A drain contractor surveys sewers and house connections with its own crews, and repairs its own equipment. It needs a tethered pipe inspection crawler with a cable reel and a tablet. One operator must survey a run from the manhole, see every joint and side inlet, and know the distance to each.

The crawler goes down the shaft on its own cable. It must not fall if the supply fails. Pipes hold silt, sewage and standing water, and are vented and gas-tested before entry. Crews change over between small and larger pipes at the roadside with hand tools. Worn running parts, seals and cable must be replaceable in the contractor's workshop.

The maker is a small machining and sheet-metal shop. No single tool may cost over €3,000, and assembly relies on hand tools and a bench press.

| Need | Target or limit |
|---|---|
| Volume | 200 sets a year |
| Works cost | under €9,000 a set |
| Smallest pipe | 200 mm bore |
| Camera on the pipe's axis, set from the surface | bores of 300 to 450 mm |
| View | square on to the wall, all round |
| Added instrument on the camera's face | 0.5 kg |
| Tether | 120 m; 1,000 N pull at the crawler in a recovery |
| Speed, out and back | at least 0.3 m/s |
| Crawler | up to 20 kg, and 600 mm long without cable |
| Reel in the van, without tablet | 420 wide, 700 deep, 400 mm high |
| Lift on the reel's grip | 700 N |
| Whole set | up to 60 kg |
| Supply | 24 V, carried with the set; 500 W |
| Protection | reel electrics IP54; crawler under 2 m of water |

## Design

## What the shaft and the pipe ask

Three cases size the machine.

- **Hanging in the shaft.** I plan a crawler of 16.7 kg, or 164 N.
- **Turning on dry concrete.** With a friction of 1, each side must push 82 N.
- **Dragging the tether.** 120 m weigh 5.8 kg. At a friction of 0.5 that is 28 N, less than turning asks.

A 200 mm bore sets the width of everything rigid. The 450 mm bore sets the camera's lift.

## Choices that shape the crawler

| Question | Chosen | Turned down |
|---|---|---|
| Drive | one motor a side, gears to three axles | A motor at each wheel: two 110 mm motors end to end are 220 mm wide, too much for a 200 mm pipe |
| Power | 96 V down the tether | 24 V: through 5.6 ohms it delivers at most 24²/(4 × 5.6) = 26 W. A 24 V, 15 Ah pack on board: on edge it stands 130 mm high, and the hull is 72 |
| Camera height | powered parallelogram | A mast set by hand: the crawler must come out when the bore changes. A single arm: it tips the camera by the 60° that it swings |
| Hull | milled from a block | Die casting: its tool breaks the €3,000 limit and can't be earned back at 200 a year |

## Six small wheels, four large ones on top

All six axles carry 104 mm wheels. For larger pipes, 146 mm tyres stack on the front and rear ones. Each is located by a spigot, driven by two pins and held by one M5 screw, so a changeover means four large wheels and their screws.

A 32 mm gearmotor lies lengthwise on each side and turns the rear axle through a 15:30 bevel pair. Five equal gears, module 1.5 with 38 teeth, carry the drive forward. Ten identical gears a set keep the cost down. At the peak of 10.5 N m a tooth takes 10.5/0.0285 = 368 N, or about 92 MPa at its root over the 7 mm face.

## Keeping the camera on the axis

The links are 170 mm long and swing from 3° below level to 57° above, which lifts the camera 151 mm. On the large wheels that centres it in bores up to about 495 mm.

A single-start worm drives the lift. Its lead angle of 4.9° locks it at rest, given a friction of at least 0.081. Greased bronze can lose that under jolts, so a shake test under load must show whether a brake is needed. A tolerance ring slips at 14 N m before a blow can break the bronze teeth. Two 60 N gas springs act 24 mm from the pivot and give 2.9 N m.

The head rolls without end and tilts 135° each way, so it faces the wall at any clock position.

## Torque, axis by axis

| Axis | Needs | Has |
|---|---|---|
| Wheels, each side | 82 N × 0.073 m = 6.0 N m | 8.5 N m |
| Lift, with 3.6 kg on the links | 3.6 × 9.81 × 0.17 = 6.0 N m, less the springs | 7.5 N m |
| Tilt, instrument 54 mm out | 0.5 × 9.81 × 0.054 = 0.26 N m | 0.45 N m |
| Roll, same instrument turned sideways | 0.26 N m | 0.7 N m |
| Drum, crawler hanging | 164 N × 0.107 m = 17.5 N m, before friction at the pulleys | 21 N m; to be proved with the final pulleys |

## Hauling and laying 120 m

The drum has a 130 mm core and 236 mm flanges, 210 mm apart. Seven layers hold the tether, and reach 221 mm if no turn nests in the layer below.

The motor drives through a 2:1 belt. Its spring-applied brake holds 25 × 2 = 50 N m at the drum when the power goes. The hanging crawler asks 17.5, or 458 N in the belt, their only link. The belt's maker must confirm that load with the jolt of a stop, or the drum needs its own brake. A one-way clutch in the drum's pulley stops the motor pushing out slack, and lets a hand crank wind in past the brake.

A self-reversing screw lays the turns. With a 20 mm lead and a 3:1 belt it moves 6.67 mm a drum turn, just over the tether's 6.5. A wheel on the same carriage measures distance. Rollers before and behind take the tether's pull, so the wheel bears only its pinch spring and, near the bare core, some 4% of that pull.

## What each family is made from

| Pieces | Material | Process, and what it asks |
|---|---|---|
| Hull, covers, lift tower, carrier | aluminium 6061-T6 | milled; pockets need cutter radii, 10 mm in the hull's bay |
| Camera head, wheel hubs, rims | aluminium 6061-T6 | turned, then milled or drilled |
| Axles, lift shaft, tether plug and socket | stainless 316 | turned; seal lands need lead-in cones |
| Links, guards | stainless 304 | laser cut; rod bent |
| Spur gears, worm | 42CrMo4 | turned, hobbed or threaded |
| Worm wheel, pawl | phosphor bronze | turned, then hobbed or milled |
| Drum shaft, reversing screw, grip | stainless 303 | bright bar with machined ends |
| Reel sides; lid; other panels | 5052, 4 mm; 5052, 2 mm; steel DC01, 2 mm | laser cut; panels folded |
| Tether rollers, sheave | acetal | turned |
| Electrics cover | ABS | drawn over a simple form; 3° draft |
| Small tyres | natural rubber | pressed in a mould |
| Camera cradle | PA12 | powder printed, fits reamed |

Motors, bevel pairs, large tyres, slip rings, converters, belts, cameras and tablet are bought. At this volume their makers' prices beat ours.

## Getting current and pictures through moving joints

A pancake slip ring feeds the turning drum. At 2.9 A the tether loses 16 V and leaves 80 V for the crawler's converter. An orange loop bridges the lift, and a capsule slip ring bridges the roll. In the tilt, the leads run through a hollow trunnion. The counter's lead rolls in a level loop of 29.5 mm radius behind the carriage.

The hull holds dry gas at 0.4 bar, above the 0.2 bar of 2 m of water. Its axle seals have a lip each way.

## Building it, and opening it again

Gear cases close first, then motors and electronics go into the bay. The lift drive is built on the deck and plugged in while the deck lies beside the hull. Head, links, tail and wheels follow.

The reel grows on its left plate. The right plate slides on to loose journals and comes off by hand, which opens the drum and the screw. The drive belt lies on that side too.

## Check against the brief

| Target | Verdict |
|---|---|
| 200 mm bore | **Missed.** The rigid parts enter on the small wheels, with 2 mm at the end screws. The lift's cable loop needs about 240 mm. It must run along an upper link instead, its bends proved over the full lift |
| Camera centred, 300 to 450 mm | met, from about 290 to about 495 mm |
| View all round | **Missed** in part: endless roll and 135° tilt reach the wall all round, but the lower guard's rod crosses the lens axis at two clock positions, and the upper guard's hides part of the picture at the crown. Both guards must end behind the lens's side view and clear of the instrument's swing, which bares the camera's front. The crawler lands nose down, so the fork's cheeks must reach past the camera to take the blow; whether they stay clear of picture and instrument is still to be checked |
| 0.5 kg instrument | **Missed**: lift, roll and tilt have the torque, and the camera's face has four M3 threads for it, but the guards are in its way when it turns. The threads are blind, 3 mm deep in the 5 mm plate, as holes right through would let water into the head; set screws keep silt out of them until an instrument goes on. The tilt finds its zero against its stop at 135°, beyond the lamps, so it does this before the instrument goes on. The operator then sets the instrument on the tablet; the controller keeps all drives still while it is screwed on, and afterwards stops the tilt short of the lamps. It keeps this setting if the supply fails, and doesn't tilt again until the instrument is off and the zero found anew |
| 120 m tether | met; three turns, 1.3 m, stay on the drum |
| 1,000 N recovery pull | **Missed**: the drum's brake slips at 470 N on a full drum and 730 N on the bare core, and its motor pulls less. The set must include a cable grip and a hand winch, anchored on the frame of the manhole's guide pulley, to pull the tether ahead of the reel. A second pulley must lead it round the pipe's mouth, where a friction of 0.5 would double the pull. Still to be tested: the tail pivots see 500 N/46 mm² = 11 MPa in shear; the potted tether end is unproven |
| 0.3 m/s | met: 0.36 m/s winding on the bare core, 0.37 on small wheels, 0.52 on large |
| Crawler 20 kg, 600 mm | met: 16.7 kg estimated, 536 mm |
| Reel size | to be checked with the larger sheave: 374 × 594 × 355 mm without it, over pull ring and heat sink, which leaves it 106 mm in front |
| 700 N on the grip | met: 700 × 332/4 over 573 mm³ gives 101 MPa, against at least 190 MPa at yield for 303 |
| Set 60 kg | to be weighed: budget 45.5 kg, piece-by-piece estimate 51 kg, which leaves 9 kg for the pulleys, brace, grip, winch and larger sheave still to come |
| 24 V, 500 W | not shown: unchecked, drum and crawler together could draw 23 A, or 552 W, so the controller holds the two to 480 W, on a full battery too, by slowing the wheels. The control circuit's 0.5 A adds at most 15 W, which makes 495 W. That leaves 1% for errors in the measured current and voltage, so these must be worked out, and the 480 W lowered to suit, before release |
| IP54; 2 m of water | to be tested |
| Roadside changeover | to be tested |
| Repair in the contractor's workshop | to be tried: bearings and seals need a press, and a new tether needs its end potted afresh |
| €9,000 | not costed. Common gears, bought drives, and milling and folding in place of tooling serve it, but quotes and shop times must be added up before release. The small tyres' mould and the electrics cover's form must each be quoted within €3,000 |

Trade-offs still open, of which the first two must change before release:

- The reel's front edge has no sheave. The tether may leave at most 45° below level, so the reel stands back and a guide pulley, not supplied, sits on the manhole's rim. The set must include it, clamped to the rim and braced against the reel, so that neither the hanging crawler nor a recovery can drag them in.
- The outlet sheave bends the tether to a radius of three diameters, which will cost cable life. The crawler hangs on that cable, so sheave and pulleys must all have the radius that the cable's maker allows under load.
- The wheels have no brake. Gear drag and shorted windings may only slow the crawler on a slope. A taut tether keeps it from running off, but nothing keeps it from rolling back to the manhole. The motors need brakes, unless gear drag is shown to hold on the buyer's steepest pipe.
- On small wheels the belly clears a flat floor by only 5 mm, and the lowered camera by 1 mm, so the lift must be raised a little there.
- Until it is shortened, the lower guard clears the tilting camera by 1.6 mm, so a bent guard must be straightened at once.
- The pawl's turnarounds at the ends of the screw need a long wear test.

To the buyer: the model that follows doesn't yet have the pulleys, brace, grip, winch and larger sheave, nor the changed loop, guards and fork. I can't release it until the first five hold the load safely, and loop, guards and fork suit your pipes and instrument. Please also tell me your steepest pipe, which decides on brakes for the wheels.

design.py (build123d, millimetres) builds the pieces and their assembly, and ends with product, the parts list, where each made piece names the folder of its shop programs. Its other words: bodies: what moves as one, the first standing still; joins: how the copies of a body hold; joints: a tree, each at 0 in the pose drawn; stops: copies that meet at the end of a range; loops: pins that close a linkage; couples: gears, screws, belts and cables; followers: pushed along until they touch; springs: their two ends; cables: drawn only; order: each copy with the way it comes from, and how far; show: about six seconds of the product at work; pushed: stays until it is moved on; yearly: how many are made in a year; spec: the ratings, loads, sizes and flows of such a product; drives: what moves each axis; tools: tool points with their payload. Part 1 of 6:

FILE: design.py
"""Tethered pipe inspection crawler with its motorised cable reel and tablet."""

import math
from collections import defaultdict

from build123d import *


X, Y, Z = Vector(1, 0, 0), Vector(0, 1, 0), Vector(0, 0, 1)
SIDES = (1, -1)
PITCH = {2: 0.4, 2.5: 0.45, 3: 0.5, 4: 0.7, 5: 0.8, 6: 1, 8: 1.25, 12: 1.5, 16: 1.5}
CLEAR = {2: 2.4, 2.5: 2.9, 3: 3.4, 4: 4.5, 5: 5.5, 6: 6.6, 8: 9}
CAP_HEAD = {2: 3.8, 2.5: 4.5, 3: 5.5, 4: 7, 5: 8.5, 6: 10}
BEARINGS = {"686": (6, 13, 5), "708A": (8, 22, 7), "6700": (10, 15, 4), "6001": (12, 28, 8), "6802": (15, 24, 5), "6803": (17, 26, 5), "6903": (17, 30, 7), "6003": (17, 35, 10)}
SEAT = {name: round(outside - 0.01, 2) for name, (_, outside, _) in BEARINGS.items()}  # N7, for an outer ring that is pressed in
KEYWAY_DEPTH, KEYSEAT_DEPTH = {2: 1, 3: 1.4, 4: 1.8, 5: 2.3, 6: 2.8}, {2: 1.2, 3: 1.8, 4: 2.5, 5: 3, 6: 3.5}  # DIN 6885
CLINCH = {3: (4.2, 6.3, 1.5), 4: (5.4, 7.9, 2), 5: (6.4, 8.7, 2)}  # self-clinching nuts: hole, body diameter and height
LEAD_IN, REAM_STOCK = 0.4, 0.2
PIN_SLOT = 1
SQUARE_PLAY = 0.08  # of a square end in its broached hole
GROOVE = {2: (2.6, 1.55), 1.5: (2, 1.15)}  # O-ring cord: groove width, depth
TRUNNION_BORE, TRUNNION_WAY, RAMP_ANGLE = 12, 13, 30  # an O-ring passes the wider way untouched, and a ramp squeezes it into the bore

# ---- Crawler: x across, y aft, z up, from the floor under the front axle
CRAWLER_AT = (470, 345, 0)
TYRE_D, TYRE_W, TYRE_X, TREAD_ROWS, TREAD_DEPTH = 146, 48, 106, 32, 2.5
BEAD_D, BEAD_W, BEAD_SQUEEZE, RIM_D, RIM_WEB, RIM_PCD = 68, 36, 3, 78, 3, 42
RIM_DEPTH = (BEAD_W - BEAD_SQUEEZE) / 2
SMALL_D, SMALL_HUB_D, SMALL_X, SMALL_W, SMALL_RIBS = 104, 86, 58, 21, 24
SPIGOT_D, SPIGOT_X, DRIVE_PIN, DRIVE_PIN_PCD = 24, 90, (5, 12), 34  # a large wheel stacks on its small one
AXLE_Z = TYRE_D / 2
GEAR_M, GEAR_TEETH, GEAR_X, GEAR_LONG = 1.5, 38, 41.05, 8.1  # gear train
GEAR_STEP = GEAR_M * GEAR_TEETH
GEAR_Y = [k * GEAR_STEP for k in range(5)]
AXLE_Y, IDLER_Y = GEAR_Y[::2], GEAR_Y[1::2]
CUSP_Y = [y + GEAR_STEP / 2 for y in GEAR_Y[:4]]
GEAR_ROOM_R, CUSP_R = 31, 8
NOSE_Y, TAIL_Y, BODY_LOW, BODY_TOP, BODY_X, BODY_R = -38, 285, 37, 109, 49, 8
RECESS_X, RECESS_Y, BAY_X, BAY_Y, BAY_R = 33, 37, 35, (53, 270), 10
WEB_Z, WEB_END = (48, 53), 204
CASE_X, COVER_T, BOSS_T, BOSS_D, DECK_T = 41, 7, 23, 38, 5
DECK_Z = BODY_TOP + DECK_T
INNER_BEARING_X, OUTER_BEARING_X, SEAL_X, WHEEL_SEAT_X, HUB_END_X = 36, 57, 65, 73, 122
GEAR_BORE, WHEEL_BORE, AXLE_SEAL, IDLER_PIN, IDLER_SEAT = 15, 12, (17, 28, 7), (10, 16), 4
COVER_SCREWS = [(y, AXLE_Z + s * 28) for y in (-27, *CUSP_Y, 256, 277) for s in SIDES]
FENDER_Y, FENDER_TOP = (129, 156), 137
FENDER_SCREWS = [(44.5, CUSP_Y[2] + s * 8) for s in SIDES]
DECK_SCREWS = [(s * x, y) for s in SIDES for x, y in ((37, 43), (44.5, CUSP_Y[1] + 8), (44.5, CUSP_Y[3] + 8), (44.5, 267), (20, 280))]
BEVEL_M, BEVEL_TEETH, BEVEL_FACE = 1.5, (15, 30), 8
MOTOR_X, MOTOR_Y, MOTOR_FLANGE_T, MOTOR_PLATE_TOP = 17, 184, 4, 93
MOTOR_PLATE_Y = MOTOR_Y + MOTOR_FLANGE_T
PINION_BEARINGS_Y = (MOTOR_PLATE_Y + 1, WEB_END - BEARINGS["6802"][2])
MOTOR_PLATE_SCREWS, MOTOR_PLATE_DOWELS = [(s * x, y) for s in SIDES for x, y in ((6, 194), (30, 200))], [(s * 21, 196) for s in SIDES]
MOTOR_FLANGE_SCREWS, MOTOR_FLANGE_DOWELS = [(sx * 30, AXLE_Z + sz * 15) for sx in SIDES for sz in SIDES], [(0, AXLE_Z + s * 15) for s in SIDES]
MAIN_BOARD, MAIN_BOARD_Y, MAIN_BOARD_NOTCH, MAIN_BOARD_HOLES = (62, 140), 128, (36, 12), [(sx * 24, sy * 66) for sx in SIDES for sy in SIDES]
MODULE, MODULE_HOLES = (57.9, 36.8, 10.4), [(s * 23.6, s * 13.1) for s in SIDES]  # potted modules of a quarter brick's outline
BRICK_HIGH, BRICK_PIN, BRICK_ROWS, BRICK_PITCH = 12.7, (1.5, 4.5), 50.8, 7.62  # DOSA quarter brick with a tapped baseplate; its pins' diameter and length
BRICK_HOLES = [(x, s * y) for x, y in MODULE_HOLES for s in SIDES]
SUMP_X, SUMP_Y, SUMP_DEEP, SUMP_FLOOR, SUMP_WALL, SUMP_BEVEL = 32, (64, 115), 8.5, 2.5, 5, 3  # in the belly plate, for the converter's pins and leads
MODULE_Y = {"Crawler converter": 93, "Modem": 132, "Video encoder": 171}
MAIN_PLUGS = {"J1": (0, 52), "J2": (0, -35), "J3": (15, -37), "J4": (-15, -37), "J5": (-20, 44), "J6": (-20, 36), "J7": (18, 42), "J8": (18, 34), "J9": (26, -49), "J10": (-26, -49), "J11": (26.3, -22)}  # sockets
VALVE_AT = (-12, 101)

# Gear motors: diameter, length, pilot diameter and height, shaft diameter and length, face screws (size, count, circle)
MOTORS = {"drive": (32, 110, 19, 2, 8, 25, (3, 4, 26)), "lift": (22, 52, 12, 1.5, 4, 14, (2, 3, 18)), "roll": (16, 42, 6, 1, 3, 13, (2, 2, 12)),
          "drum": (72, 200, 45, 2, 16, 44, (5, 4, 60)), "counter": (38, 36, 20, 3, 6, 25, (3, 3, 28))}
MOTOR_KEYS = {"drive": (2, (14, 20)), "drum": (5, (25, 32))}  # width, (middle, length); the small shafts have a flat

# Lift
LINK, LINK_DROOP, LINK_X, LINK_T, LINK_W, LINK_EYE, LIFT_RANGE = 170, 3, 34, 8, 14, 16, 60
UPPER_PIVOT, LOWER_PIVOT, STRUT_ARM, STRUT_X, SQUARE = (135, 149), (120, 127), 128, 50, 8
PAD_X = LINK_X - 1
TOWER_X, TOWER_Y, TOWER_TOP, STEP_Y, STEP_TOP, TOWER_WALL, TOWER_FLANGE, TOWER_CORNER = 21, (52, 190), 170, 104, 143, 6, 5.5, 4
TOWER_SCREWS = [(s * 18, y) for s in SIDES for y in (68, 100, 172)]
LOOP_Z, REAR_CAMERA_Z, REAR_CAMERA_LONG, DECK_HOLE_Y = 156.5, 152, 20, 172
ELBOW_OFF, ELBOW_D, ELBOW_LONG, ELBOW_GRIP, ELBOW_LEAN = 10, 10, 14, 12, 30  # the lift loop's outlet: off the tower's face, diameter, length, the cable's depth in it, and its lean from upright
WORM_M, WORM_D, WORM_WHEEL_TEETH, WORM_Y, WORM_BLOCK_LONG, WORM_BLOCK_X, WORM_BLOCK_SUNK = 1.5, 17.5, 20, 115, 42, 14.5, 2
WORM_Z = UPPER_PIVOT[1] - (WORM_D + WORM_M * WORM_WHEEL_TEETH) / 2
WORM_HELIX = math.degrees(math.atan(WORM_M / WORM_D))
WORM_BLOCK_SCREWS = [(s * 11.5, y) for s in SIDES for y in (129, 149)]
WORM_PLATE_SCREWS = [(sx * 11.3, sz * 8.8) for sx in SIDES for sz in SIDES]

# Head: x across, y aft, z up, from where the roll and tilt axes cross
HEAD_Y, HEAD_Z, TILT_RANGE = -137, 67, 135
BALL_R, BALL_X, FACE_Y, FACE_T, WINDOW_D, WINDOW_T = 45, 28, -24, 5, 32, 2
POCKET, POCKET_R, POCKET_STEP, POCKET_END = (40, 58), 4.2, 20, 33
FACE_SCREWS = [(s * 25, z) for s in SIDES for z in (-25, -9, 9, 25)] + [(sx * 7, sz * 34.3) for sx in SIDES for sz in SIDES]
LEDS, SENSOR_Z = [(sx * 13, sz * 25) for sx in SIDES for sz in SIDES], 22.5
INSTRUMENT_SCREWS = [(sx * 21, sz * 17) for sx in SIDES for sz in SIDES]  # M3, for an instrument on the camera's face
LED_BOARD, LED_BOARD_Y, LED_BOARD_HOLES = (38, 56), -16.4, [(0, s * 15.3) for s in SIDES]
LED_PLUGS, HEAD_PLUGS = {"J1": (-15.7, 0), "J2": (-15.7, 13.5), "J3": (-15.7, -13.5)}, {"J1": (19.5, 0), "J2": (-5, 0), "J3": (11, 0), "J4": (9, 14)}  # sockets
CRADLE_SCREWS, CRADLE_DOWELS = [(s * 10, -23) for s in SIDES], [(0, -23), (6, 23)]
FORK_R, FORK_GAP, CHEEK_R, FORK_FLOOR, FORK_BACK, TRUNNION_X = 43, 28.5, 28, 46, 65, 38.5
WIRE_X, WIRE_Y, WIRE_CHANNEL, ROLL_PCD = 36, 53, (5, 6), 29
HOLLOW_RAMP_X = TRUNNION_X - WIRE_CHANNEL[1] - 0.2  # under the channel's floor
CHEEK_COVER_R, CHEEK_COVER_T, CHEEK_COVER_SCREWS = 14.5, 3, [(-11.5, 0)] + [(y, s * 11.5) for y in (10, 35, 60) for s in SIDES]
TILT_STOP_R, TILT_STOP_PIN, TILT_STOP_GROOVE = 17, (3, 12), (3.5, 2.5)
FINE_M, PINION_TEETH, TILT_TEETH, ROLL_TEETH, FINE_W, TILT_GEAR_X = 0.5, 22, 62, 55, 3, 16
TILT_CENTRES, ROLL_CENTRES = (FINE_M * (PINION_TEETH + n) / 2 for n in (TILT_TEETH, ROLL_TEETH))
BARREL_Y, COLLAR_LONG, BARREL_LONG, CAN_D, CAN_BORE, CAN_FLOOR, BARREL_FLAT = 66, 22, 89, 62, 56.5, 26, 36  # can
POST_X, HEAD_BOARD_D, CAN_END, ROLL_DOWELS, ROLL_INDEX = 22, 54, 5, [(-15, s * 15) for s in SIDES], (8, 9.5)

# Carrier, lamps and guards, in the crawler's frame
CARRIER_Y, CARRIER_Z, SPINE_X, SPINE_END, SPINE_TOP = (-67, -22), (110, 147), 20, -42, 156
CLAMP_Y, CLAMP_X, WIRE_Z, LAMP_WIRE_Y = -58, 15, 133, -50
HEAD_DOWEL, HEAD_DOWEL_SUNK, HEAD_DOWELS = (3, 12), 5, [(s * 10.5, CLAMP_Y - 5) for s in SIDES]  # they enter the carrier before the contacts meet
INSERT, INSERT_NOSE, INSERT_LUG = (10, 9), (7, 4), (2, 5.7, 3)  # the head's connector: diameter and length of seat and nose; the lug's width, reach and length
YOKE_T, FLOOD_T, BEZEL_T, BEZEL_BEVEL, FLOOD_W, FLOOD_Z, APRON_X = 6, 17, 3, 0.8, 78, (116, 148), 27
FLOOD_LAMPS, FLOOD_SCREWS = [(s * 22, 131) for s in SIDES], [(s * 8, 120.5) for s in SIDES]
BEZEL_SCREWS = [(s * 14, 144) for s in SIDES] + [(s * 34, 121) for s in SIDES]
SIDE_LAMP, SIDE_LAMP_D, SIDE_LAMP_LONG, SIDE_LAMP_PCD, REFLECTOR_D, REFLECTOR_LONG = (54, 94), 27, 22, 14, 20, 11
GUARD_D, MOUNT_T, MOUNT_SCREWS = 8, 4, [(-13.5, 6), (-13.5, 16)]
LOWER_GUARD_Z, UPPER_GUARD_Z = 47, 128
LOWER_GUARD = [(51, NOSE_Y, 0), (51, -64, 14), (59, -170, 14), (0, -188, 100)]  # half its corners: x, y, bend radius
UPPER_GUARD = [(52, CARRIER_Y[0] + MOUNT_T, 0), (52, -123, 14), (0, -135, 100)]

# Tail
TAIL_PIVOT_Y, SOCKET_D, SOCKET_FLAT, SOCKET_NOSE, SOCKET_LONG, CLEVIS_X = 313, 30, 14, 10, 46, 28.5
TAIL_PIN_START, TAIL_GROOVES, TAIL_RAMP_X, TAIL_WIRE_X, TAIL_FLANGE_T, TAIL_PCD = 6, (10, 15.3), 18.5, 21.5, 3, 22
CLEVIS_SCREWS = [(sx * 8, AXLE_Z + sz * 8) for sx in SIDES for sz in SIDES]

# ---- Reel: x across, y aft, z up, from the floor under the middle of the blue panel
REEL_X, PLATE_T, REEL_LONG, REEL_LOW, REEL_TOP, REEL_ROUND = 166, 4, 550, 40, 355, 120
NOTCH_Y, REAR_LOW, PANEL_TOP, LID_Y, SHEET_T, BEND_R, FLANGE = (346, 372), 70, 196, 112, 2, 2, 20
PANEL_SCREWS = {"Front panel": [(11, 58), (11, 184)], "Front floor": [(31, 56), (71, 56), (322, 56)], "Rear floor": [(423, 101), (502, 101), (521, 101)],
                "Rear panel": [(539, 82), (539, 209), (539, 223), (539, 323)], "Lid": [(132, 344), (328, 344), (526, 344), (539, 344)]}
HANDLE_AT, HANDLE_D, GUIDE_AT, TIE_AT, ROD_D = (55, 319), 18, (86, 322), [(404, 289), (142, 107)], 12
CROSS_BAR_AT, CROSS_BAR, CROSS_BAR_HOLES = (163, 329), (30, 10), 16
SCREW_AT, SCREW_D, SCREW_LEAD, SCREW_TURNS, SCREW_START, BALL_GROOVE = (85, 196), 20, 20, 10, -93, (1.5, 8.5)
DRUM_AT, DRUM_X, DRUM_FLANGE_D, DRUM_FLANGE_T, CORE_D, CORE_WALL, DRUM_ROD_R, DRUM_HUB_PCD = (268.5, 196), 105, 236, 3, 130, 3, 57, 50
TETHER_D, WOUND_D, DRUM_PIN_X = 6.5, 214, 112
TETHER_SLOT, TETHER_SLOT_R, CLAMP, CLAMP_AT, COUPLER, COUPLER_AT = (44, 9), 70, (28, 40, 10), (80, 77.5), (16, 46, 12), (78, 167.5)  # the tether's inner end: sizes, (radius, angle)
CLAMP_HOLES, COUPLER_HOLES = [(sx * 8.5, sy * 12) for sx in SIDES for sy in SIDES], [(0, s * 12) for s in SIDES]
INDEX_RING, CRANK_SOCKET, FREEWHEEL = (94, 134, 6), (10, 12), (20, 47, 14)
LOW_KEY, RING_KEY = (6, 4, 2.5, 1.6), (3, 1.5)  # CSK20PP: DIN 6885-3 key's width, height, depth in the shaft and in the inner ring; the outer ring's keyway, width and depth
PULLEY_CLIP = (49.5, 4.4, 1.75)  # DIN 472 for a bore of 47: groove diameter, width, thickness
DISC_D, DISC_T, DISC_PCD, SCREW_HOUSING_PCD, DRUM_HOUSING_PCD = 94, 3, 78, 44, 59
WINDOW_AT, WINDOW, LOCK_Z, LOCK_SCREWS = (270, 267), (46, 72), DRUM_AT[1] + 57, [(237, 240), (237, 261)]
LOCK_BRACKET_T, LOCK_THREAD, LOCK_NOSE, LOCK_PIN, LOCK_GAP = 8, 16, 14, 8, 3
BELT_PITCH, PULLEY_TEETH, WIND_BELT_X, DRIVE_BELT_X, DRIVE_BELT_W, DRIVE_CENTRES, DRIVE_SLOPE = 5, (24, 48, 72), -149, 137, 25, 176.5, 20  # belts
DRUM_MOTOR_AT = (DRUM_AT[0] + DRIVE_CENTRES * math.cos(math.radians(DRIVE_SLOPE)), DRUM_AT[1] - DRIVE_CENTRES * math.sin(math.radians(DRIVE_SLOPE)))
DRUM_MOTOR_X, BRACKET_T, BRACKET_FOOT, BRACKET_SCREWS, BELT_SETTING = 108, 4, 50, [(x, s * 17) for x in (19, 39) for s in SIDES], 3  # the foot lies under the belt
MOTOR_BEAM, MOTOR_ACCESS = (64, 18), 16  # a channel welded on to the rear floor and its flanges: width, height; the slots under its screws
BELT_COVER = (156, 92, {90: 40, 180: 40, 270: 40})  # length, width, flanges
GUARD_R, GUARD_X, GUARD_END, GUARD_POSTS = 66, -124, 105, [(36, 146), (85, 126)]
FOOT_AT, CASTOR_AT, CASTOR_D, CASTOR_HOLES = (124, 42), (132, 495), 56, [(sx * 21.5, sy * 21.5) for sx in SIDES for sy in SIDES]
TROLLEY_SCREWS = [(s * 55, y) for s in SIDES for y in (90, 300)]
BATTERY, BATTERY_Z, STRAP_W, STRAP_FOOT = (150, 130, 62), 160, 36, 24
HOOD, HOOD_Z, HOOD_T, HOOD_FLANGE, HOOD_DRAFT, HOOD_FOAM = (296, 230, 70), 203, 2.3, 12, 3, (8, 3, 2)  # the electrics' cover: room inside; foam's width, free and fitted height
HOOD_POSTS, HOOD_GLANDS = [(sx * 132, sy * 100) for sx in SIDES for sy in SIDES], {"slip ring": (-127.5, 12), "motor": (-85, 40), "counter": (-105, 92)}
REEL_BOARD, REEL_BOARD_AT, REEL_BOARD_HOLES = (110, 80), (-69, 272), [(sx * 50, sy * 35) for sx in SIDES for sy in SIDES]
REEL_PLUGS = {"J1": (48, 4), "J2": (46, -16), "J3": (-16, -30), "J4": (-36, 33), "J5": (-38, -31), "J6": (48, 20), "J7": (34, 34), "J8": (22, -34), "J9": (22, 34), "J10": (37, -34)}  # sockets
REEL_MODULES = {"Tether converter": (-122, 140, 90), "Insulation monitor": (-122, 201, 90), "Modem": (20, 251, 0), "Access point": (20, 292, 0)}  # x, z, turn
SINK_Z, SINK_BASE, SINK_FINS, SINK_PITCH, SINK_FIN, SPREADER = (80, 260), 5, 8, 12, (2, 35), (46, 62, 4)  # the tether converter's heat sink, for its 34 W
CONTROLS = {"Emergency stop": (112, 278, 22), "Main switch": (120, 238, 19), "Fuse holder": (120, 209, 19), "Control fuse holder": (120, 180, 19), "Charge fuse holder": (120, 151, 19),
            "Charge socket": (120, 124, 16), "Reset button": (82, 299, 16), "Antenna": (59, 299, 8)}  # x, z, hole
RELAY, RELAY_AT, RELAY_TAB = (28, 28, 25), (68, 262), 22
SLIDER_CLIP_X, CORD_CLIP_X, CORD_CLIP_Y, CORD_Z, CORD_BEND_X = 20, (15, -130), (265, 385), 312, 88  # the counter's lead: clips on slider, cross bar and left plate, and where its loop turns
CLIP_X, CLIP_Z, LID_HOLES_X = (3, 75), 343, (-112, -72, 120)
TABLET, TABLET_AT, TABLET_LEAN, TABLET_YAW = (296, 190, 22), (1, 258), 28, -5

# Level wind carriage: x from the tether, y and z as the reel's
CARRIAGE_X, NUT_X, NUT_SIZE, WALL_X = 17, 7, (32, 38, 36), 19
NUT_TOP = SCREW_AT[1] + NUT_SIZE[2] / 2
NUT_SCREWS = [(NUT_X + sx * 10, SCREW_AT[0] + sy * 14.5) for sx in SIDES for sy in SIDES]
COUNTER_AT, COUNTER_D, ROLLER_Y, ROLLER_X, ROLLER_LONG, SHELF_Z, FRAME_TOP = (82, 249), 38, 22, 9.5, 30, (244, 297), 303
FOOT_FRONT, FOOT_SCREWS_FRONT, FOOT_SCREWS_SIDE = 58, [(NUT_X + s * 11, NUT_TOP + 16) for s in SIDES], [(y, NUT_TOP + 7) for y in (64, 92)]
SHELF_T, POST_COLLAR, POST_D, POST_STUD, ROLLER_D, ROLLER_RECESS = 6, (10, 10), 8, (6, 13), 12, (9.5, 3.3)
SHEAVE_D, SHEAVE_ROOT, SHEAVE_GROOVE = 36, 33, 7  # the tether bends over it at three of its diameters
OUTLET_D, OUTLET_W, OUTLET_Y, OUTLET_Z = 20, 14, 44, {"lower": COUNTER_AT[1] + (COUNTER_D - SHEAVE_ROOT) / 2, "upper": 285}
PINCH_D, PINCH_PIVOT_Y, PINCH_TIP_Y, PINCH_W, PINCH_SPRING = 16, 106, 64, 12, (14, 67)
PINCH_Z = COUNTER_AT[1] + COUNTER_D / 2 + TETHER_D - 0.3 + PINCH_D / 2
TOP_PLATE_T, TOP_SCREWS, SLIDER_X, SLIDER_LONG, SLIDER_W = 6, [(4, 58), (4, 105)], 10, 68, 26
SLIDER_SUNK, SLIDER_PROUD = ([(SLIDER_X + sx * 27, GUIDE_AT[0] + sy * 9) for sy in SIDES] for sx in (-1, 1))
SLIDER_SCREWS = SLIDER_SUNK + SLIDER_PROUD


# ---------------------------------------------------------------- features
UP = (Align.CENTER, Align.CENTER, Align.MIN)
DOWN = (Align.CENTER, Align.CENTER, Align.MAX)


def frame(at, way, across=None):
    """A place whose z points along way and whose x points along across."""
    return Plane(origin=at, z_dir=way, x_dir=across).location


def spots(way, points):
    return [frame(point, way) for point in points]


def shifted(places, by):
    return [place * Pos(0, 0, by) for place in places]


def polar(radius, degrees):
    return radius * math.cos(math.radians(degrees)), radius * math.sin(math.radians(degrees))


def circle_of(place, count, diameter, start=0):
    return [place * Pos(*polar(diameter / 2, start + 360 * k / count)) for k in range(count)]


def block(x, y, z, mode=Mode.ADD):
    with Locations((min(x), min(y), min(z))):
        Box(abs(x[1] - x[0]), abs(y[1] - y[0]), abs(z[1] - z[0]), align=Align.MIN, mode=mode)


def outline(*corners, plane=Plane.XY):
    """A closed outline; a third number rounds that corner."""
    with BuildSketch() as sketch:
        Polygon(*[corner[:2] for corner in corners], align=None)
        for corner in corners:
            if len(corner) > 2:
                fillet(sketch.vertices().sort_by_distance(corner[:2])[0], corner[2])
    face = sketch.sketch.face()
    return plane * (face if face.normal_at().Z > 0 else -face)


def rounded(u, v, radius, plane=Plane.XY):
    return outline((u[0], v[0], radius), (u[1], v[0], radius), (u[1], v[1], radius), (u[0], v[1], radius), plane=plane)


def front_view(y):
    """The plane at y on which x and z are drawn; it looks forward."""
    return Plane.XZ.offset(-y)


def turned(*corners, mode=Mode.ADD):
    """Revolves the half section (r, z) about Z; a third number chamfers that corner."""
    points = []
    for k, corner in enumerate(corners):
        here = Vector(corner[:2])
        beside = [Vector(corners[(k + step) % len(corners)][:2]) for step in (-1, 1)]
        points += [here + (other - here).normalized() * corner[2] for other in beside] if len(corner) > 2 else [here]
    revolve(outline(*[(p.X, p.Y) for p in points], plane=Plane.XZ), Axis.Z, mode=mode)


def stepped(*steps, start=0, bore=0, edge=LEAD_IN):
    """A shaft or sleeve of steps (diameter, end), with its outer corners and its bore chamfered."""
    corners, z = [(bore / 2, start, edge) if bore else (0, start)], start
    for k, (d, end) in enumerate(steps):
        rises = k == 0 or d - steps[k - 1][0] > 4 * edge
        falls = k == len(steps) - 1 or d - steps[k + 1][0] > 4 * edge
        wide = end - z > 3 * edge
        corners += [(d / 2, z, edge) if rises and wide else (d / 2, z), (d / 2, end, edge) if falls and wide else (d / 2, end)]
        z = end
    turned(*corners, (bore / 2, z, edge) if bore else (0, z))


def drill(places, d, depth):
    with Locations(*places):
        Cylinder(d / 2, depth, align=DOWN, mode=Mode.SUBTRACT)


def cone(places, d, depth):
    with Locations(*places):
        Cone(d / 2 - depth, d / 2, depth, align=DOWN, mode=Mode.SUBTRACT)


def seat(places, d, depth):
    """A bore that fits, with its lead-in."""
    drill(places, d, depth)
    cone(places, d + 2 * LEAD_IN, LEAD_IN)


def ring_ramp(places):
    """The cone from a trunnion's way down to its bore."""
    with Locations(*places):
        Cone(TRUNNION_BORE / 2, TRUNNION_WAY / 2, (TRUNNION_WAY - TRUNNION_BORE) / 2 / math.tan(math.radians(RAMP_ANGLE)), align=DOWN, mode=Mode.SUBTRACT)


def tap(places, m, depth):
    """A blind thread, with the tap drill two pitches deeper."""
    drill(places, m, depth)
    drill(places, m - PITCH[m], depth + 2 * PITCH[m])


def dowel_hole(places, d, depth):
    """A blind reamed hole, with its drill run deeper."""
    drill(places, d, depth)
    drill(places, d - REAM_STOCK, depth + 1)


def pin_slot(place, d, depth):
    """For the second of two locating pins: a slot along the place's x, in line with the first, takes up the scatter of their distance."""
    with BuildSketch(Plane(place)) as slot:
        SlotOverall(d + PIN_SLOT, d)
    extrude(slot.sketch, -depth, mode=Mode.SUBTRACT)


def countersink(places, m, depth):
    drill(places, CLEAR[m], depth)
    cone(places, 2.24 * m, (2.24 * m - CLEAR[m]) / 2)


def counterbore(places, m, depth, sunk):
    drill(places, CLEAR[m], depth)
    drill(places, CAP_HEAD[m] + (1 if m > 2.5 else 0.5), sunk)


def keyway(width, bore, z):
    """A hub's keyway toward +x, to DIN 6885."""
    block((0, bore / 2 + KEYWAY_DEPTH[width]), (-width / 2, width / 2), z, Mode.SUBTRACT)


def key_floor(width, shaft):
    return shaft / 2 - KEYSEAT_DEPTH[width]


def key_seat(width, shaft, z, length):
    """A shaft's keyseat toward +x, with its middle at z."""
    with BuildSketch(Plane((key_floor(width, shaft), 0, z), Z, X)) as slot:
        SlotOverall(length, width)
    extrude(slot.sketch, shaft, mode=Mode.SUBTRACT)


def square_key_seat(width, shaft, z, length, deep=None):
    """The seat of a square-ended key, which bears over its whole length."""
    run_out, floor = 1.6, shaft / 2 - (deep or KEYSEAT_DEPTH[width])
    extrude(rounded((-length / 2 - run_out, length / 2 + run_out), (-width / 2, width / 2), run_out, Plane((floor, 0, z), Z, X)), shaft, mode=Mode.SUBTRACT)


def ring_groove(d, z):
    """A groove round a shaft, down to the diameter d."""
    turned((d / 2, z[0]), (d, z[0]), (d, z[1]), (d / 2, z[1]), mode=Mode.SUBTRACT)


def seal_lead_in(d, z, way):
    """The 20 degree cone at a step, over which a seal's lip rides on to its land."""
    turned((d / 2 - 0.5, z), (d / 2 + 0.1, z), (d / 2 + 0.1, z + 1.65 * way), mode=Mode.SUBTRACT)


def square_end(size, z):
    """Four flats between the heights z, to go into a square hole of this size."""
    for turn in range(4):
        with Locations(Rot(0, 0, 90 * turn)):
            block(((size - SQUARE_PLAY) / 2, size * 2), (-size * 2, size * 2), z, Mode.SUBTRACT)


def cord_groove(line, cord, plane):
    """An O-ring groove below the plane, along the rim of line(grow)."""
    width, depth = GROOVE[cord]
    with BuildSketch(plane) as band:
        add(line(width / 2))
        add(line(-width / 2), mode=Mode.SUBTRACT)
    extrude(band.sketch, -depth, mode=Mode.SUBTRACT)


def half_tooth(module, teeth, radius, backlash):
    """Half the angle that an involute tooth of 20 degrees spans at a radius."""
    involute = lambda angle: math.tan(angle) - angle
    base = module * teeth / 2 * math.cos(math.radians(20))
    return math.degrees((math.pi * module / 2 - backlash) / (module * teeth) + involute(math.radians(20)) - involute(math.acos(min(1, base / radius))))


def gear_outline(module, teeth, backlash, plane=Plane.XY):
    """Involute teeth, the first along +x."""
    pitch = module * teeth / 2
    radii = (pitch - 0.95 * module, pitch, pitch + module)
    root, step = pitch - 1.25 * module, 360 / teeth
    spans = [half_tooth(module, teeth, r, backlash) for r in radii]
    foot = min(spans[0] + math.degrees(0.22 * module / root), 0.47 * step)
    with BuildLine() as tooth:
        for s in SIDES:
            ThreePointArc(*[polar(r, s * span) for r, span in zip(radii, spans)])
            Line(polar(radii[0], s * spans[0]), polar(root, s * foot))
        ThreePointArc(*[polar(radii[2], s * spans[2]) for s in (-1, 0, 1)])
        Line(polar(root, foot), polar(root, step - foot))
    face = Face(Wire([edge.rotate(Axis.Z, k * step) for k in range(teeth) for edge in tooth.edges()]))
    return plane * (face if face.normal_at().Z > 0 else -face)


def tray(length, width, flanges):
    """A sheet on z = 0, length by width outside, with flanges {direction in degrees: height} bent up."""
    bend = BEND_R + SHEET_T
    half = {0: length / 2, 90: width / 2, 180: length / 2, 270: width / 2}
    flat = {way: reach - bend * (way in flanges) for way, reach in half.items()}
    block((-flat[180], flat[0]), (-flat[270], flat[90]), (0, SHEET_T))
    for way, high in flanges.items():
        left, right, edge = flat[(way + 90) % 360], flat[(way + 270) % 360], half[way]
        section = folded([(flat[way], SHEET_T / 2), (edge - SHEET_T / 2, SHEET_T / 2), (edge - SHEET_T / 2, high)], SHEET_T)
        extrude(Rot(0, 0, way) * (front_view(left) * section), left + right)


def folded(points, thickness):
    """The section of a strip along its middle line, bent square with an inside radius of one thickness."""
    points, radius = [Vector(p) for p in points], 1.5 * thickness
    ways = [(b - a).normalized() for a, b in zip(points, points[1:])]
    with BuildSketch() as strip:
        with BuildLine():
            ends = []
            for side in (thickness / 2, -thickness / 2):
                here = first = points[0] + Z.cross(ways[0]) * side
                for corner, a, b in zip(points[1:], ways, ways[1:]):
                    start, stop = corner - a * radius + Z.cross(a) * side, corner + b * radius + Z.cross(b) * side
                    if (start - here).length > 1e-6:
                        Line(here, start)
                    TangentArc(start, stop, tangent=a)
                    here = stop
                ends.append((first, points[-1] + Z.cross(ways[-1]) * side))
                Line(here, ends[-1][1])
            for a, b in zip(*ends):
                Line(a, b)
        make_face()
    face = strip.sketch.face()
    return face if face.normal_at().Z > 0 else -face


# ---------------------------------------------------------------- standard parts
def hex_socket(z, across, depth):
    with BuildSketch(Plane.XY.offset(z)) as socket:
        RegularPolygon(across / 2, 6, major_radius=False)
    extrude(socket.sketch, -depth, mode=Mode.SUBTRACT)


def hexagon(z, across):
    with BuildSketch(Plane.XY.offset(z[0])) as flats:
        RegularPolygon(across / 2, 6, major_radius=False)
    extrude(flats.sketch, z[1] - z[0])


def make_cap_screw(m, length):
    with BuildPart() as screw:
        turned((0, -length), (m / 2, -length, 0.12 * m), (m / 2, 0), (CAP_HEAD[m] / 2, 0), (CAP_HEAD[m] / 2, m, 0.08 * m), (0, m))
        hex_socket(m, {2: 1.5, 2.5: 2, 3: 2.5}.get(m, m - 1), 0.55 * m)
    return screw.part


def make_button_screw(m, length):
    head, high = {6: 10.5, 8: 14}.get(m, 1.9 * m) / 2, 0.55 * m
    with BuildPart() as screw:
        with BuildSketch(Plane.XZ):
            with BuildLine():
                Polyline((0.38 * m, high), (0, high), (0, -length), (0.38 * m, -length), (m / 2, 0.12 * m - length), (m / 2, 0), (head, 0), (head, 0.15 * high))
                RadiusArc((head, 0.15 * high), (0.38 * m, high), -1.1 * m)
            make_face()
        revolve(axis=Axis.Z)
        hex_socket(high, {3: 2, 4: 2.5, 5: 3, 6: 4, 8: 5}[m], 0.6 * high)
    return screw.part


def make_countersunk_screw(m, length):
    with BuildPart() as screw:
        turned((0, -length), (m / 2, -length, 0.1 * m), (m / 2, -0.62 * m), (1.12 * m, 0), (0, 0))
        hex_socket(0, {2: 1.3, 3: 2, 4: 2.5, 5: 3}[m], 0.44 * m)
    return screw.part


def make_set_screw(m, length):
    with BuildPart() as screw:
        turned((0, -length), (m / 2, -length, 0.12 * m), (m / 2, 0), (0, 0))
        hex_socket(0, m / 2, 0.39 * length)
    return screw.part


def make_shoulder_screw(length):
    """ISO 7379, 6 mm shoulder on an M5 thread."""
    with BuildPart() as screw:
        stepped((5, -2.4), (3.9, 0), (5.98, length + 0.1), (10, length + 4.6), start=-9.5, edge=0.3)
        hex_socket(length + 4.6, 3, 2.4)
    return screw.part


def make_ring(bore, outside, high):
    """Washers, spacers, plain bushes, connector inserts and discs of glass."""
    with BuildPart() as ring:
        Cylinder(outside / 2, high, align=UP)
        if bore:
            Cylinder(bore / 2, high, align=UP, mode=Mode.SUBTRACT)
    return ring.part


def make_nut(m, across, high):
    with BuildPart() as nut:
        hexagon((0, high), across)
        turned((m / 2, 0), (across * 0.6, 0, across * 0.08), (across * 0.6, high, across * 0.08), (m / 2, high), mode=Mode.INTERSECT)
    return nut.part


def make_clinch_nut(m):
    """Its shank is pressed into the sheet below z = 0, which flows into its undercut."""
    hole, body, high = CLINCH[m]
    with BuildPart() as nut:
        stepped((hole + 0.05, 0), (body, high), start=-1.4, bore=m, edge=0.15)
    return nut.part


def make_standoff(m, length, stud):
    with BuildPart() as standoff:
        hexagon((0, length), {3: 5.5, 4: 7}[m])
        drill([Pos(0, 0, length)], m, 8)
        if stud:
            Cylinder(m / 2, stud, align=DOWN)
        else:
            drill([Rot(180, 0, 0)], m, 8)
    return standoff.part


def make_pin(d, length):
    with BuildPart() as pin:
        stepped((d, length), edge=0.1 * d)
    return pin.part


def make_grooved_pin(d, length):
    """The ridges along its lower half bite into the hole."""
    with BuildPart() as pin:
        stepped((d + 0.08, length / 2), (d, length), edge=0.1 * d)
    return pin.part


def make_key(width, length):
    with BuildPart() as key:
        with BuildSketch():
            SlotOverall(length, width)
        extrude(amount=width)
    return key.part


def make_square_key(width, length, high=None):
    with BuildPart() as key:
        Box(length, width, high or width, align=UP)
    return key.part


def make_bore_circlip(groove, wide, thick):
    """Its gap lies toward -x."""
    with BuildPart() as clip:
        with BuildSketch():
            Circle(groove / 2)
            with Locations((-0.8, 0)):
                Circle(groove / 2 - wide + 0.8, mode=Mode.SUBTRACT)
            Rectangle(groove, 10, align=(Align.MAX, Align.CENTER), mode=Mode.SUBTRACT)
            with Locations(*[polar(groove / 2 - wide, 180 + s * 21) for s in SIDES]):
                Circle(2.6)
                Circle(1.25, mode=Mode.SUBTRACT)
        extrude(amount=thick)
    return clip.part


def make_circlip(groove, wide, thick=1):
    with BuildPart() as clip:
        with BuildSketch():
            with Locations((0, 0.3)):
                Circle(groove / 2 + wide - 0.3)
            with Locations(*[(s * 3, -groove / 2 - 1.1) for s in SIDES]):
                Circle(1.9)
                Circle(0.8, mode=Mode.SUBTRACT)
            Circle(groove / 2, mode=Mode.SUBTRACT)
            Rectangle(2.6, groove, align=(Align.CENTER, Align.MAX), mode=Mode.SUBTRACT)
        extrude(amount=thick)
    return clip.part


def make_bearing_ring(name, outer):
    bore, outside, wide = BEARINGS[name]
    split = bore / 2 + (outside - bore) / 6 + (0.03 if outer else -0.03)
    race = [(split, wide), (split, wide / 2 + 1), (split + 0.5, wide / 2), (split, wide / 2 - 1), (split, 0)]
    with BuildPart() as ring:
        turned(*[((outside if outer else bore) / 2, z, 0.2) for z in (0, wide)], *race)
    return ring.part


def make_lip_seal(shaft, outside, wide, twin=False):
    """It holds against pressure from +z; a twin has a second lip that faces the other way."""
    r, room, web = shaft / 2, (outside - shaft) / 2, 0.6 if twin else 0.3
    lip = [(1, 0.9), (0.93, 1), (0.74, 1), (0.72, web), (0.42, web), (0.45, 0.9), (0.25, 0.95), (0, 0.72)]
    back = [(0.22, 0.5), *[(u, 1 - v) for u, v in lip[::-1]]] if twin else [(0.22, 0.28), (0.25, 0), (0.93, 0), (1, 0.1)]
    with BuildPart() as seal:
        turned(*[(r + u * room, v * wide) for u, v in lip + back])
    return seal.part


def make_o_ring(bore, cord):
    with BuildPart() as ring:
        Torus((bore + cord) / 2, cord / 2)
    return ring.part


def make_cord_ring(line, cord):
    """An O-ring as it lies in a groove that isn't round."""
    path = line(0).face().outer_wire()
    with BuildPart() as ring:
        with BuildSketch(Plane(path @ 0, Z, path % 0)):
            Circle(cord / 2)
        sweep(path=path)
    return ring.part


def make_flanged_bush(length):
    with BuildPart() as bush:
        turned((3.02, 0), (6, 0), (6, 1), (4, 1), (4, length, 0.3), (3.02, length))
    return bush.part


def make_gland(bore):
    with BuildPart() as gland:
        stepped((12, 0), (13, 18), (10, 20), start=-6, bore=bore)
        hexagon((0, 3), 15)
        hexagon((8, 16), 15)
        drill([Pos(0, 0, 20)], bore, 26)
    return gland.part


def make_fill_valve():
    with BuildPart() as valve:
        stepped((8, 0), (9.5, 12), start=-6)
        hexagon((0, 4), 11)
    return valve.part


def motor_holes(kind, face):
    _, count, circle = MOTORS[kind][6]
    return circle_of(face, count, circle, 90 if count < 4 else 45)


def make_motor_case(kind):
    d, length, pilot, pilot_high, shaft, _, (m, *_) = MOTORS[kind]
    with BuildPart() as case:
        stepped((d - 1, -0.88 * length), (d - 0.4, -0.42 * length), (d, 0), (pilot - 0.03, pilot_high), start=-length, edge=0.2)
        drill([Pos(0, 0, pilot_high)], shaft + 0.06, pilot_high + 8.05)
        drill([Pos(0, 0, -5.95)], shaft + 2.5, 2.1)
        drill(motor_holes(kind, Pos()), m, 2.5 * m)
    return case.part


def make_motor_shaft(kind):
    _, _, _, pilot_high, d, length, _ = MOTORS[kind]
    with BuildPart() as shaft:
        stepped((d + 2, -6), (d - 0.02, length), start=-8, edge=0.2)
        if kind in MOTOR_KEYS:
            key_seat(MOTOR_KEYS[kind][0], d, *MOTOR_KEYS[kind][1])
        else:
            block((d / 2 - 0.5, d), (-d, d), (pilot_high + 2, length), Mode.SUBTRACT)
    return shaft.part


def make_module():
    """A potted electronics module with two fixing holes."""
    with BuildPart() as module:
        extrude(rounded((-MODULE[0] / 2, MODULE[0] / 2), (-MODULE[1] / 2, MODULE[1] / 2), 3), MODULE[2])
        drill([frame((*hole, 0), -Z) for hole in MODULE_HOLES], 3, 8)
    return module.part


def make_brick():
    """A converter on its baseplate, which lies on z = 0; the input pins stand at +x, the output pins at -x."""
    with BuildPart() as brick:
        extrude(rounded((-MODULE[0] / 2, MODULE[0] / 2), (-MODULE[1] / 2, MODULE[1] / 2), 3), BRICK_HIGH)
        with Locations((0, 0, BRICK_HIGH)), GridLocations(BRICK_ROWS, BRICK_PITCH, 2, 3):
            Cylinder(BRICK_PIN[0] / 2, BRICK_PIN[1], align=UP)
        drill([frame((*hole, 0), -Z) for hole in BRICK_HOLES], 3, 8)
    return brick.part


def make_board(size, holes, screw=3):
    with BuildPart() as board:
        extrude(rounded((-size[0] / 2, size[0] / 2), (-size[1] / 2, size[1] / 2), 5), 1.6)
        drill([Pos(*hole, 1.6) for hole in holes], screw + 0.2, 1.6)
    return board.part


# ---------------------------------------------------------------- crawler body and wheel drives
def gear_room(grow=0):
    """The outline round the five gears of one side, in y and z."""
    rise = math.sqrt((GEAR_ROOM_R + CUSP_R) ** 2 - (GEAR_STEP / 2) ** 2)
    angle, r = math.degrees(math.atan2(rise, GEAR_STEP / 2)), GEAR_ROOM_R + grow
    on = lambda y, a: Vector(y, AXLE_Z) + Vector(polar(r, a))
    with BuildSketch() as room:
        with BuildLine():
            ThreePointArc(on(GEAR_Y[0], angle), on(GEAR_Y[0], 180), on(GEAR_Y[0], -angle))
            ThreePointArc(on(GEAR_Y[-1], 180 - angle), on(GEAR_Y[-1], 0), on(GEAR_Y[-1], angle - 180))
            for s in SIDES:
                for y in GEAR_Y[1:-1]:
                    ThreePointArc(on(y, s * angle), on(y, s * 90), on(y, s * (180 - angle)))
                for y, cusp in zip(GEAR_Y, CUSP_Y):
                    ThreePointArc(on(y, s * angle), (cusp, AXLE_Z + s * (rise - CUSP_R + grow)), on(y + GEAR_STEP, s * (180 - angle)))
        make_face()
    return room.sketch


def cover_seal_line(grow):
    return gear_room(2.5 + grow)


def deck_seal_line(grow):
    out = 2.8 + grow
    return rounded((-BAY_X - out, BAY_X + out), (BAY_Y[0] - out, BAY_Y[1] + out), BAY_R + out)


def body_profile(plane):
    return outline((NOSE_Y, BODY_LOW, BODY_R), (TAIL_Y, BODY_LOW), (TAIL_Y, BODY_TOP), (NOSE_Y, BODY_TOP, BODY_R), plane=plane)


def mount_screws(rod, s, up):
    """Where a guard's mount is screwed, in x and z."""
    return [(s * (rod[0] + dx), rod[1] + up * dz) for dx, dz in MOUNT_SCREWS]


LID_SCREWS = DECK_SCREWS + [(s * x, y) for s in SIDES for x, y in FENDER_SCREWS]
LOWER_MOUNTS = [spot for s in SIDES for spot in mount_screws((LOWER_GUARD[0][0], LOWER_GUARD_Z), s, 1)]
UPPER_MOUNTS = [spot for s in SIDES for spot in mount_screws((UPPER_GUARD[0][0], UPPER_GUARD_Z), s, -1)]
MODULE_SCREWS = [(x, y - dy) for y in MODULE_Y.values() for x, dy in MODULE_HOLES]
BOARD_POSTS, BOARD_SCREWS = ([(x, MAIN_BOARD_Y + y) for x, y in MAIN_BOARD_HOLES if y * s > 0] for s in (-1, 1))

def make_body():
    with BuildPart() as body:
        extrude(body_profile(Plane.YZ), BODY_X, both=True)
        extrude(rounded((-RECESS_X, RECESS_X), (NOSE_Y - 20, RECESS_Y), 8.5), BODY_TOP, mode=Mode.SUBTRACT)
        # the bay is open above and below; a web carries motors, board and modules
        extrude(rounded((-BAY_X, BAY_X), BAY_Y, BAY_R), WEB_Z[0], mode=Mode.SUBTRACT)
        extrude(rounded((-BAY_X, BAY_X), BAY_Y, BAY_R, Plane.XY.offset(WEB_Z[1])), BODY_TOP, mode=Mode.SUBTRACT)
        extrude(rounded((-BAY_X, BAY_X), (WEB_END, BAY_Y[1]), BAY_R), BODY_TOP, mode=Mode.SUBTRACT)
        for s in SIDES:
            extrude(Plane.YZ.offset(s * CASE_X) * gear_room(), BODY_X, dir=X * s, mode=Mode.SUBTRACT)
            axles = spots(X * s, [(s * CASE_X, y, AXLE_Z) for y in AXLE_Y])
            seat(axles, SEAT["6802"], CASE_X - INNER_BEARING_X)
            drill(axles[:1], 21, CASE_X - INNER_BEARING_X + 1)
            drill(axles[1:], 21, CASE_X - BAY_X)
            seat(spots(X * s, [(s * CASE_X, y, AXLE_Z) for y in IDLER_Y]), IDLER_PIN[0], CASE_X - BAY_X - 1)
            tap(spots(X * s, [(s * BODY_X, y, z) for y, z in COVER_SCREWS]), 4, 8.5)
        tap(spots(Z, [(*spot, BODY_TOP) for spot in LID_SCREWS]) + spots(-Z, [(*spot, BODY_LOW) for spot in LID_SCREWS]), 4, 8.2)
        web = WEB_Z[1] - WEB_Z[0]
        drill(spots(Z, [(*spot, WEB_Z[1]) for spot in MOTOR_PLATE_SCREWS]), CLEAR[4], web)
        drill(spots(Z, [(*spot, WEB_Z[1]) for spot in MOTOR_PLATE_DOWELS]), 4, web)
        drill(spots(Z, [(*spot, WEB_Z[1]) for spot in BOARD_POSTS]), 3, web)
        countersink(spots(Z, [(*spot, WEB_Z[1]) for spot in MODULE_SCREWS]), 3, web)
        drill([frame((0, BAY_Y[0] + 13, WEB_Z[1]), Z)], 14, web)
        tap(spots(-Y, [(x, NOSE_Y, z) for x, z in LOWER_MOUNTS]), 4, 8.2)
        tap(spots(Y, [(x, TAIL_Y, z) for x, z in CLEVIS_SCREWS]), 4, 10)
        drill([frame((TAIL_WIRE_X, TAIL_Y, AXLE_Z), Y)], 5.5, TAIL_Y - BAY_Y[1])
        drill([frame((VALVE_AT[0], TAIL_Y, VALVE_AT[1]), Y)], 8, TAIL_Y - BAY_Y[1])
    return body.part


def make_side_cover():
    """x and y are the body's y and z; z runs outward from the joint face."""
    with BuildPart() as cover:
        extrude(body_profile(Plane.XY), COVER_T)
        chamfer(cover.faces().sort_by(Axis.Z)[-1].edges(), 1.5)
        with Locations(*[(y, AXLE_Z) for y in AXLE_Y]):
            Cylinder(BOSS_D / 2, BOSS_T, align=UP)
        inside = spots(-Z, [(y, AXLE_Z, 0) for y in AXLE_Y])
        seat(inside, SEAT["6903"], OUTER_BEARING_X + BEARINGS["6903"][2] - BODY_X)
        drill(inside, 25, BOSS_T)
        seat(spots(Z, [(y, AXLE_Z, BOSS_T) for y in AXLE_Y]), AXLE_SEAL[1], BODY_X + BOSS_T - SEAL_X)
        idlers = spots(-Z, [(y, AXLE_Z, 0) for y in IDLER_Y])
        drill(idlers, 20, 0.5)
        front, rear = shifted(idlers, -0.5)
        seat([front], IDLER_PIN[0], IDLER_SEAT)
        pin_slot(frame(rear.position, -Z, X), IDLER_PIN[0], IDLER_SEAT)  # the teeth push an idler across its slot
        countersink(spots(Z, [(*spot, COVER_T) for spot in COVER_SCREWS]), 4, COVER_T)
        cord_groove(lambda grow: Pos(0, -2 * AXLE_Z) * cover_seal_line(grow), 2, Plane((0, 0, 0), X, -Z))
    return cover.part


def lid_plate(screws):
    """Deck and belly plate: the joint face lies on z = 0."""
    wide = BODY_X + COVER_T - 1
    extrude(outline((-wide, RECESS_Y, 4), (wide, RECESS_Y, 4), (wide, TAIL_Y, 4), (-wide, TAIL_Y, 4)), DECK_T)
    countersink(spots(Z, [(*spot, DECK_T) for spot in screws]), 4, DECK_T)
    cord_groove(lambda grow: Pos(0, -sum(BAY_Y)) * deck_seal_line(grow), 2, Plane((0, 0, 0), X, -Z))


def make_deck():
    with BuildPart() as deck:
        lid_plate(DECK_SCREWS)
        drill(spots(Z, [(s * x, y, DECK_T) for s in SIDES for x, y in FENDER_SCREWS]), CLEAR[4], DECK_T)
        countersink(spots(-Z, [(*spot, 0) for spot in TOWER_SCREWS + WORM_BLOCK_SCREWS]), 3, DECK_T)
        drill([Pos(0, DECK_HOLE_Y, DECK_T)], 18, DECK_T)
        # the worm block stands in a pocket
        wide = WORM_BLOCK_X + 0.05
        extrude(rounded((-wide, wide), (WORM_Y - 8, WORM_Y + WORM_BLOCK_LONG + 3.5), 3.2, Plane.XY.offset(DECK_T)), -WORM_BLOCK_SUNK, mode=Mode.SUBTRACT)
    return deck.part


def make_belly_plate():
    sump = lambda grow: rounded((-SUMP_X - grow, SUMP_X + grow), (SUMP_Y[0] - grow, SUMP_Y[1] + grow), 6.5 + grow)
    with BuildPart() as plate:
        lid_plate(LID_SCREWS)
        extrude(Plane.XY.offset(DECK_T) * sump(SUMP_WALL), SUMP_DEEP + SUMP_FLOOR - DECK_T)
        chamfer(plate.faces().sort_by(Axis.Z)[-1].edges(), SUMP_BEVEL)
        extrude(sump(0), SUMP_DEEP, mode=Mode.SUBTRACT)
    return plate.part


BEVEL_SEAT = (25.8, INNER_BEARING_X)
GEAR_KEY, BEVEL_KEY, WHEEL_KEY = (45.1, 8), (30.8, 8), (82.3, 14)  # middle, length


def axle(inner):
    """z is the distance from the crawler's middle. It ends inside the small wheel, so that the crawler enters a 200 mm pipe without its large ones."""
    end = SPIGOT_X - 0.5
    stepped((GEAR_BORE - 0.01, GEAR_X + GEAR_LONG), (19.5, OUTER_BEARING_X - 0.05), (AXLE_SEAL[0] - 0.01, WHEEL_SEAT_X), (WHEEL_BORE - 0.02, end), start=inner)
    seal_lead_in(AXLE_SEAL[0], WHEEL_SEAT_X, -1)
    square_key_seat(5, GEAR_BORE, *GEAR_KEY)
    square_key_seat(4, WHEEL_BORE, *WHEEL_KEY)
    tap([Pos(0, 0, end)], 5, 12)


def make_front_axle():
    """The middle axle is the same."""
    with BuildPart() as shaft:
        axle(INNER_BEARING_X)
    return shaft.part


def make_rear_axle():
    with BuildPart() as shaft:
        axle(BEVEL_SEAT[0] - 2.8)
        square_key_seat(5, GEAR_BORE, *BEVEL_KEY)
        ring_groove(14.3, (BEVEL_SEAT[0] - 1.1, BEVEL_SEAT[0]))  # DIN 471
    return shaft.part


GEAR_FACE, GEAR_BACKLASH = (0.5, 7.5), 0.08


def make_spur_gear():
    with BuildPart() as gear:
        extrude(gear_outline(GEAR_M, GEAR_TEETH, GEAR_BACKLASH, Plane.XY.offset(GEAR_FACE[0])), GEAR_FACE[1] - GEAR_FACE[0])
        Cylinder(8.9, GEAR_LONG, align=UP)
        seat([Pos(0, 0, GEAR_LONG), Rot(180, 0, 0)], GEAR_BORE, GEAR_LONG)
        keyway(5, GEAR_BORE, (0, GEAR_LONG))
    return gear.part


def bevel_gear(teeth, mate, bore, back):
    """Straight bevel teeth about an apex at the origin; back is the rest of the half section, from the heel to the bore."""
    slope, reach = math.atan2(teeth, mate), BEVEL_M * math.hypot(teeth, mate) / 2
    virtual = teeth / math.cos(slope)
    flank = [(half_tooth(BEVEL_M, virtual, BEVEL_M * (virtual / 2 + rise), 0.1) / math.cos(slope), math.tan(slope + math.atan(rise * BEVEL_M / reach))) for rise in (-1.25, -0.5, 0, 0.5, 1)]
    tooth = [(-a, r) for a, r in flank] + flank[::-1]
    edge = lambda rise, part: ((reach * math.sin(slope) + rise * BEVEL_M * math.cos(slope)) * part, (reach * math.cos(slope) - rise * BEVEL_M * math.sin(slope)) * part)
    toe = 1 - BEVEL_FACE / reach
    ends = [Wire.make_polygon([(*polar(r * z, a + 360 * k / teeth), z) for k in range(teeth) for a, r in tooth]) for z in (edge(1, toe)[1] - 1, back[-1][1] + 1)]
    loft([Face(end) for end in ends], ruled=True)
    turned((bore / 2, edge(-1.4, toe)[1]), edge(-1.4, toe), edge(0.97, toe), edge(0.97, 1), edge(-1.4, 1), *back, mode=Mode.INTERSECT)


def make_bevel_wheel():
    end = INNER_BEARING_X - MOTOR_X - 0.05
    with BuildPart() as wheel:
        bevel_gear(*BEVEL_TEETH[::-1], GEAR_BORE, [(20, 15), (14, 15), (14, end - 1.5), (8.9, end - 1.5), (8.9, end), (GEAR_BORE / 2, end)])
        keyway(5, GEAR_BORE, (0, end))
    return wheel.part


def make_bevel_pinion():
    """Its hub runs in two bearings of its own; the motor's shaft only turns it."""
    shoulder, end = AXLE_Y[2] - WEB_END, AXLE_Y[2] - PINION_BEARINGS_Y[0]
    with BuildPart() as pinion:
        bevel_gear(*BEVEL_TEETH, 8, [(8.9, shoulder), (4, shoulder)])
        turned((4, shoulder), (15.01 / 2, shoulder), (15.01 / 2, end, LEAD_IN), (4, end, LEAD_IN))
        keyway(2, 8, (0, end))
    return pinion.part


def motor_face(s, y=MOTOR_Y):
    return frame((s * MOTOR_X, y, AXLE_Z), Y, Z * -s)


def facing_forward(points, y):
    return spots(-Y, [(x, y, z) for x, z in points])


def make_motor_plate():
    with BuildPart() as plate:
        block((1 - BAY_X, BAY_X - 1), (MOTOR_PLATE_Y, WEB_END), (WEB_Z[1], MOTOR_PLATE_TOP))
        for s in SIDES:
            seat([motor_face(s, WEB_END)], SEAT["6802"], WEB_END - PINION_BEARINGS_Y[0])
            drill([motor_face(s, WEB_END)], 21, WEB_END - MOTOR_PLATE_Y)
        tap(facing_forward(MOTOR_FLANGE_SCREWS, MOTOR_PLATE_Y), 3, 7)
        dowel_hole(facing_forward(MOTOR_FLANGE_DOWELS, MOTOR_PLATE_Y), 4, 4.5)
        tap(spots(-Z, [(*spot, WEB_Z[1]) for spot in MOTOR_PLATE_SCREWS]), 4, 6.2)
        first, second = (frame((*spot, WEB_Z[1]), -Z, X) for spot in MOTOR_PLATE_DOWELS)
        dowel_hole([first], 4, 4.5)
        pin_slot(second, 4, 4.5)
        tap(spots(Z, [(*spot, MOTOR_PLATE_TOP) for spot in BOARD_SCREWS]), 3, 5.2)
    return plate.part


def make_pinion_spacer():
    with BuildPart() as spacer:
        stepped((23.9, PINION_BEARINGS_Y[1] - PINION_BEARINGS_Y[0] - BEARINGS["6802"][2]), bore=21, edge=0.2)
    return spacer.part


def make_motor_flange():
    with BuildPart() as flange:
        extrude(rounded((1 - BAY_X, BAY_X - 1), (WEB_Z[1] + 0.5, MOTOR_PLATE_TOP - 0.5), 3, front_view(MOTOR_PLATE_Y)), MOTOR_FLANGE_T)
        for s in SIDES:
            seat([motor_face(s) * Rot(180, 0, 0)], MOTORS["drive"][2], MOTORS["drive"][3] + 0.2)
            drill([motor_face(s, MOTOR_PLATE_Y)], 12, MOTOR_FLANGE_T)
            countersink(motor_holes("drive", motor_face(s, MOTOR_PLATE_Y)), 3, MOTOR_FLANGE_T)
        drill(facing_forward(MOTOR_FLANGE_SCREWS, MOTOR_Y), CLEAR[3], MOTOR_FLANGE_T)
        first, second = (frame((x, MOTOR_Y, z), -Y, Z) for x, z in MOTOR_FLANGE_DOWELS)
        drill([first], 4, MOTOR_FLANGE_T)
        pin_slot(second, 4, MOTOR_FLANGE_T)
    return flange.part


def make_main_board():
    """The leads from below come up through the notch in its front edge."""
    (wide, deep), front = MAIN_BOARD_NOTCH, -MAIN_BOARD[1] / 2
    with BuildPart() as board:
        add(make_board(MAIN_BOARD, MAIN_BOARD_HOLES))
        extrude(rounded((-wide / 2, wide / 2), (front - deep, front + deep), 2), 1.6, mode=Mode.SUBTRACT)
        drill([Pos(*MAIN_PLUGS[name], 1.6) * Pos(0, -1.7) for name in ("J3", "J4", "J11")], 3, 1.6)  # for the sockets' pegs
    return board.part


def drive_pins(face):
    return circle_of(face, 2, DRIVE_PIN_PCD, 90)


def make_small_hub():
    recess, room, spigot, end = WHEEL_SEAT_X - SMALL_X, BOSS_D / 2 + 1, (SPIGOT_D - 0.04) / 2, SPIGOT_X - SMALL_X
    with BuildPart() as hub:
        turned((room, 0, 0.4), (SMALL_HUB_D / 2, 0, 0.8), (SMALL_HUB_D / 2, SMALL_W, 0.8), (spigot, SMALL_W), (spigot, end, 0.8), (WHEEL_BORE / 2, end, 0.4), (WHEEL_BORE / 2, recess, 0.4), (room, recess))
        keyway(4, WHEEL_BORE, (0, end))
        drill(circle_of(Pos(0, 0, SMALL_W), 6, 61), 16, SMALL_W)
        drill(drive_pins(Pos(0, 0, SMALL_W)), DRIVE_PIN[0], SMALL_W - recess)
    return hub.part


def make_small_tyre():
    with BuildPart() as tyre:
        with BuildSketch():
            Circle(SMALL_D / 2)
            Circle(SMALL_HUB_D / 2 + 0.03, mode=Mode.SUBTRACT)
            with PolarLocations(SMALL_D / 2, SMALL_RIBS):
                SlotOverall(7, 4.5, mode=Mode.SUBTRACT)
        extrude(amount=SMALL_W)
    return tyre.part
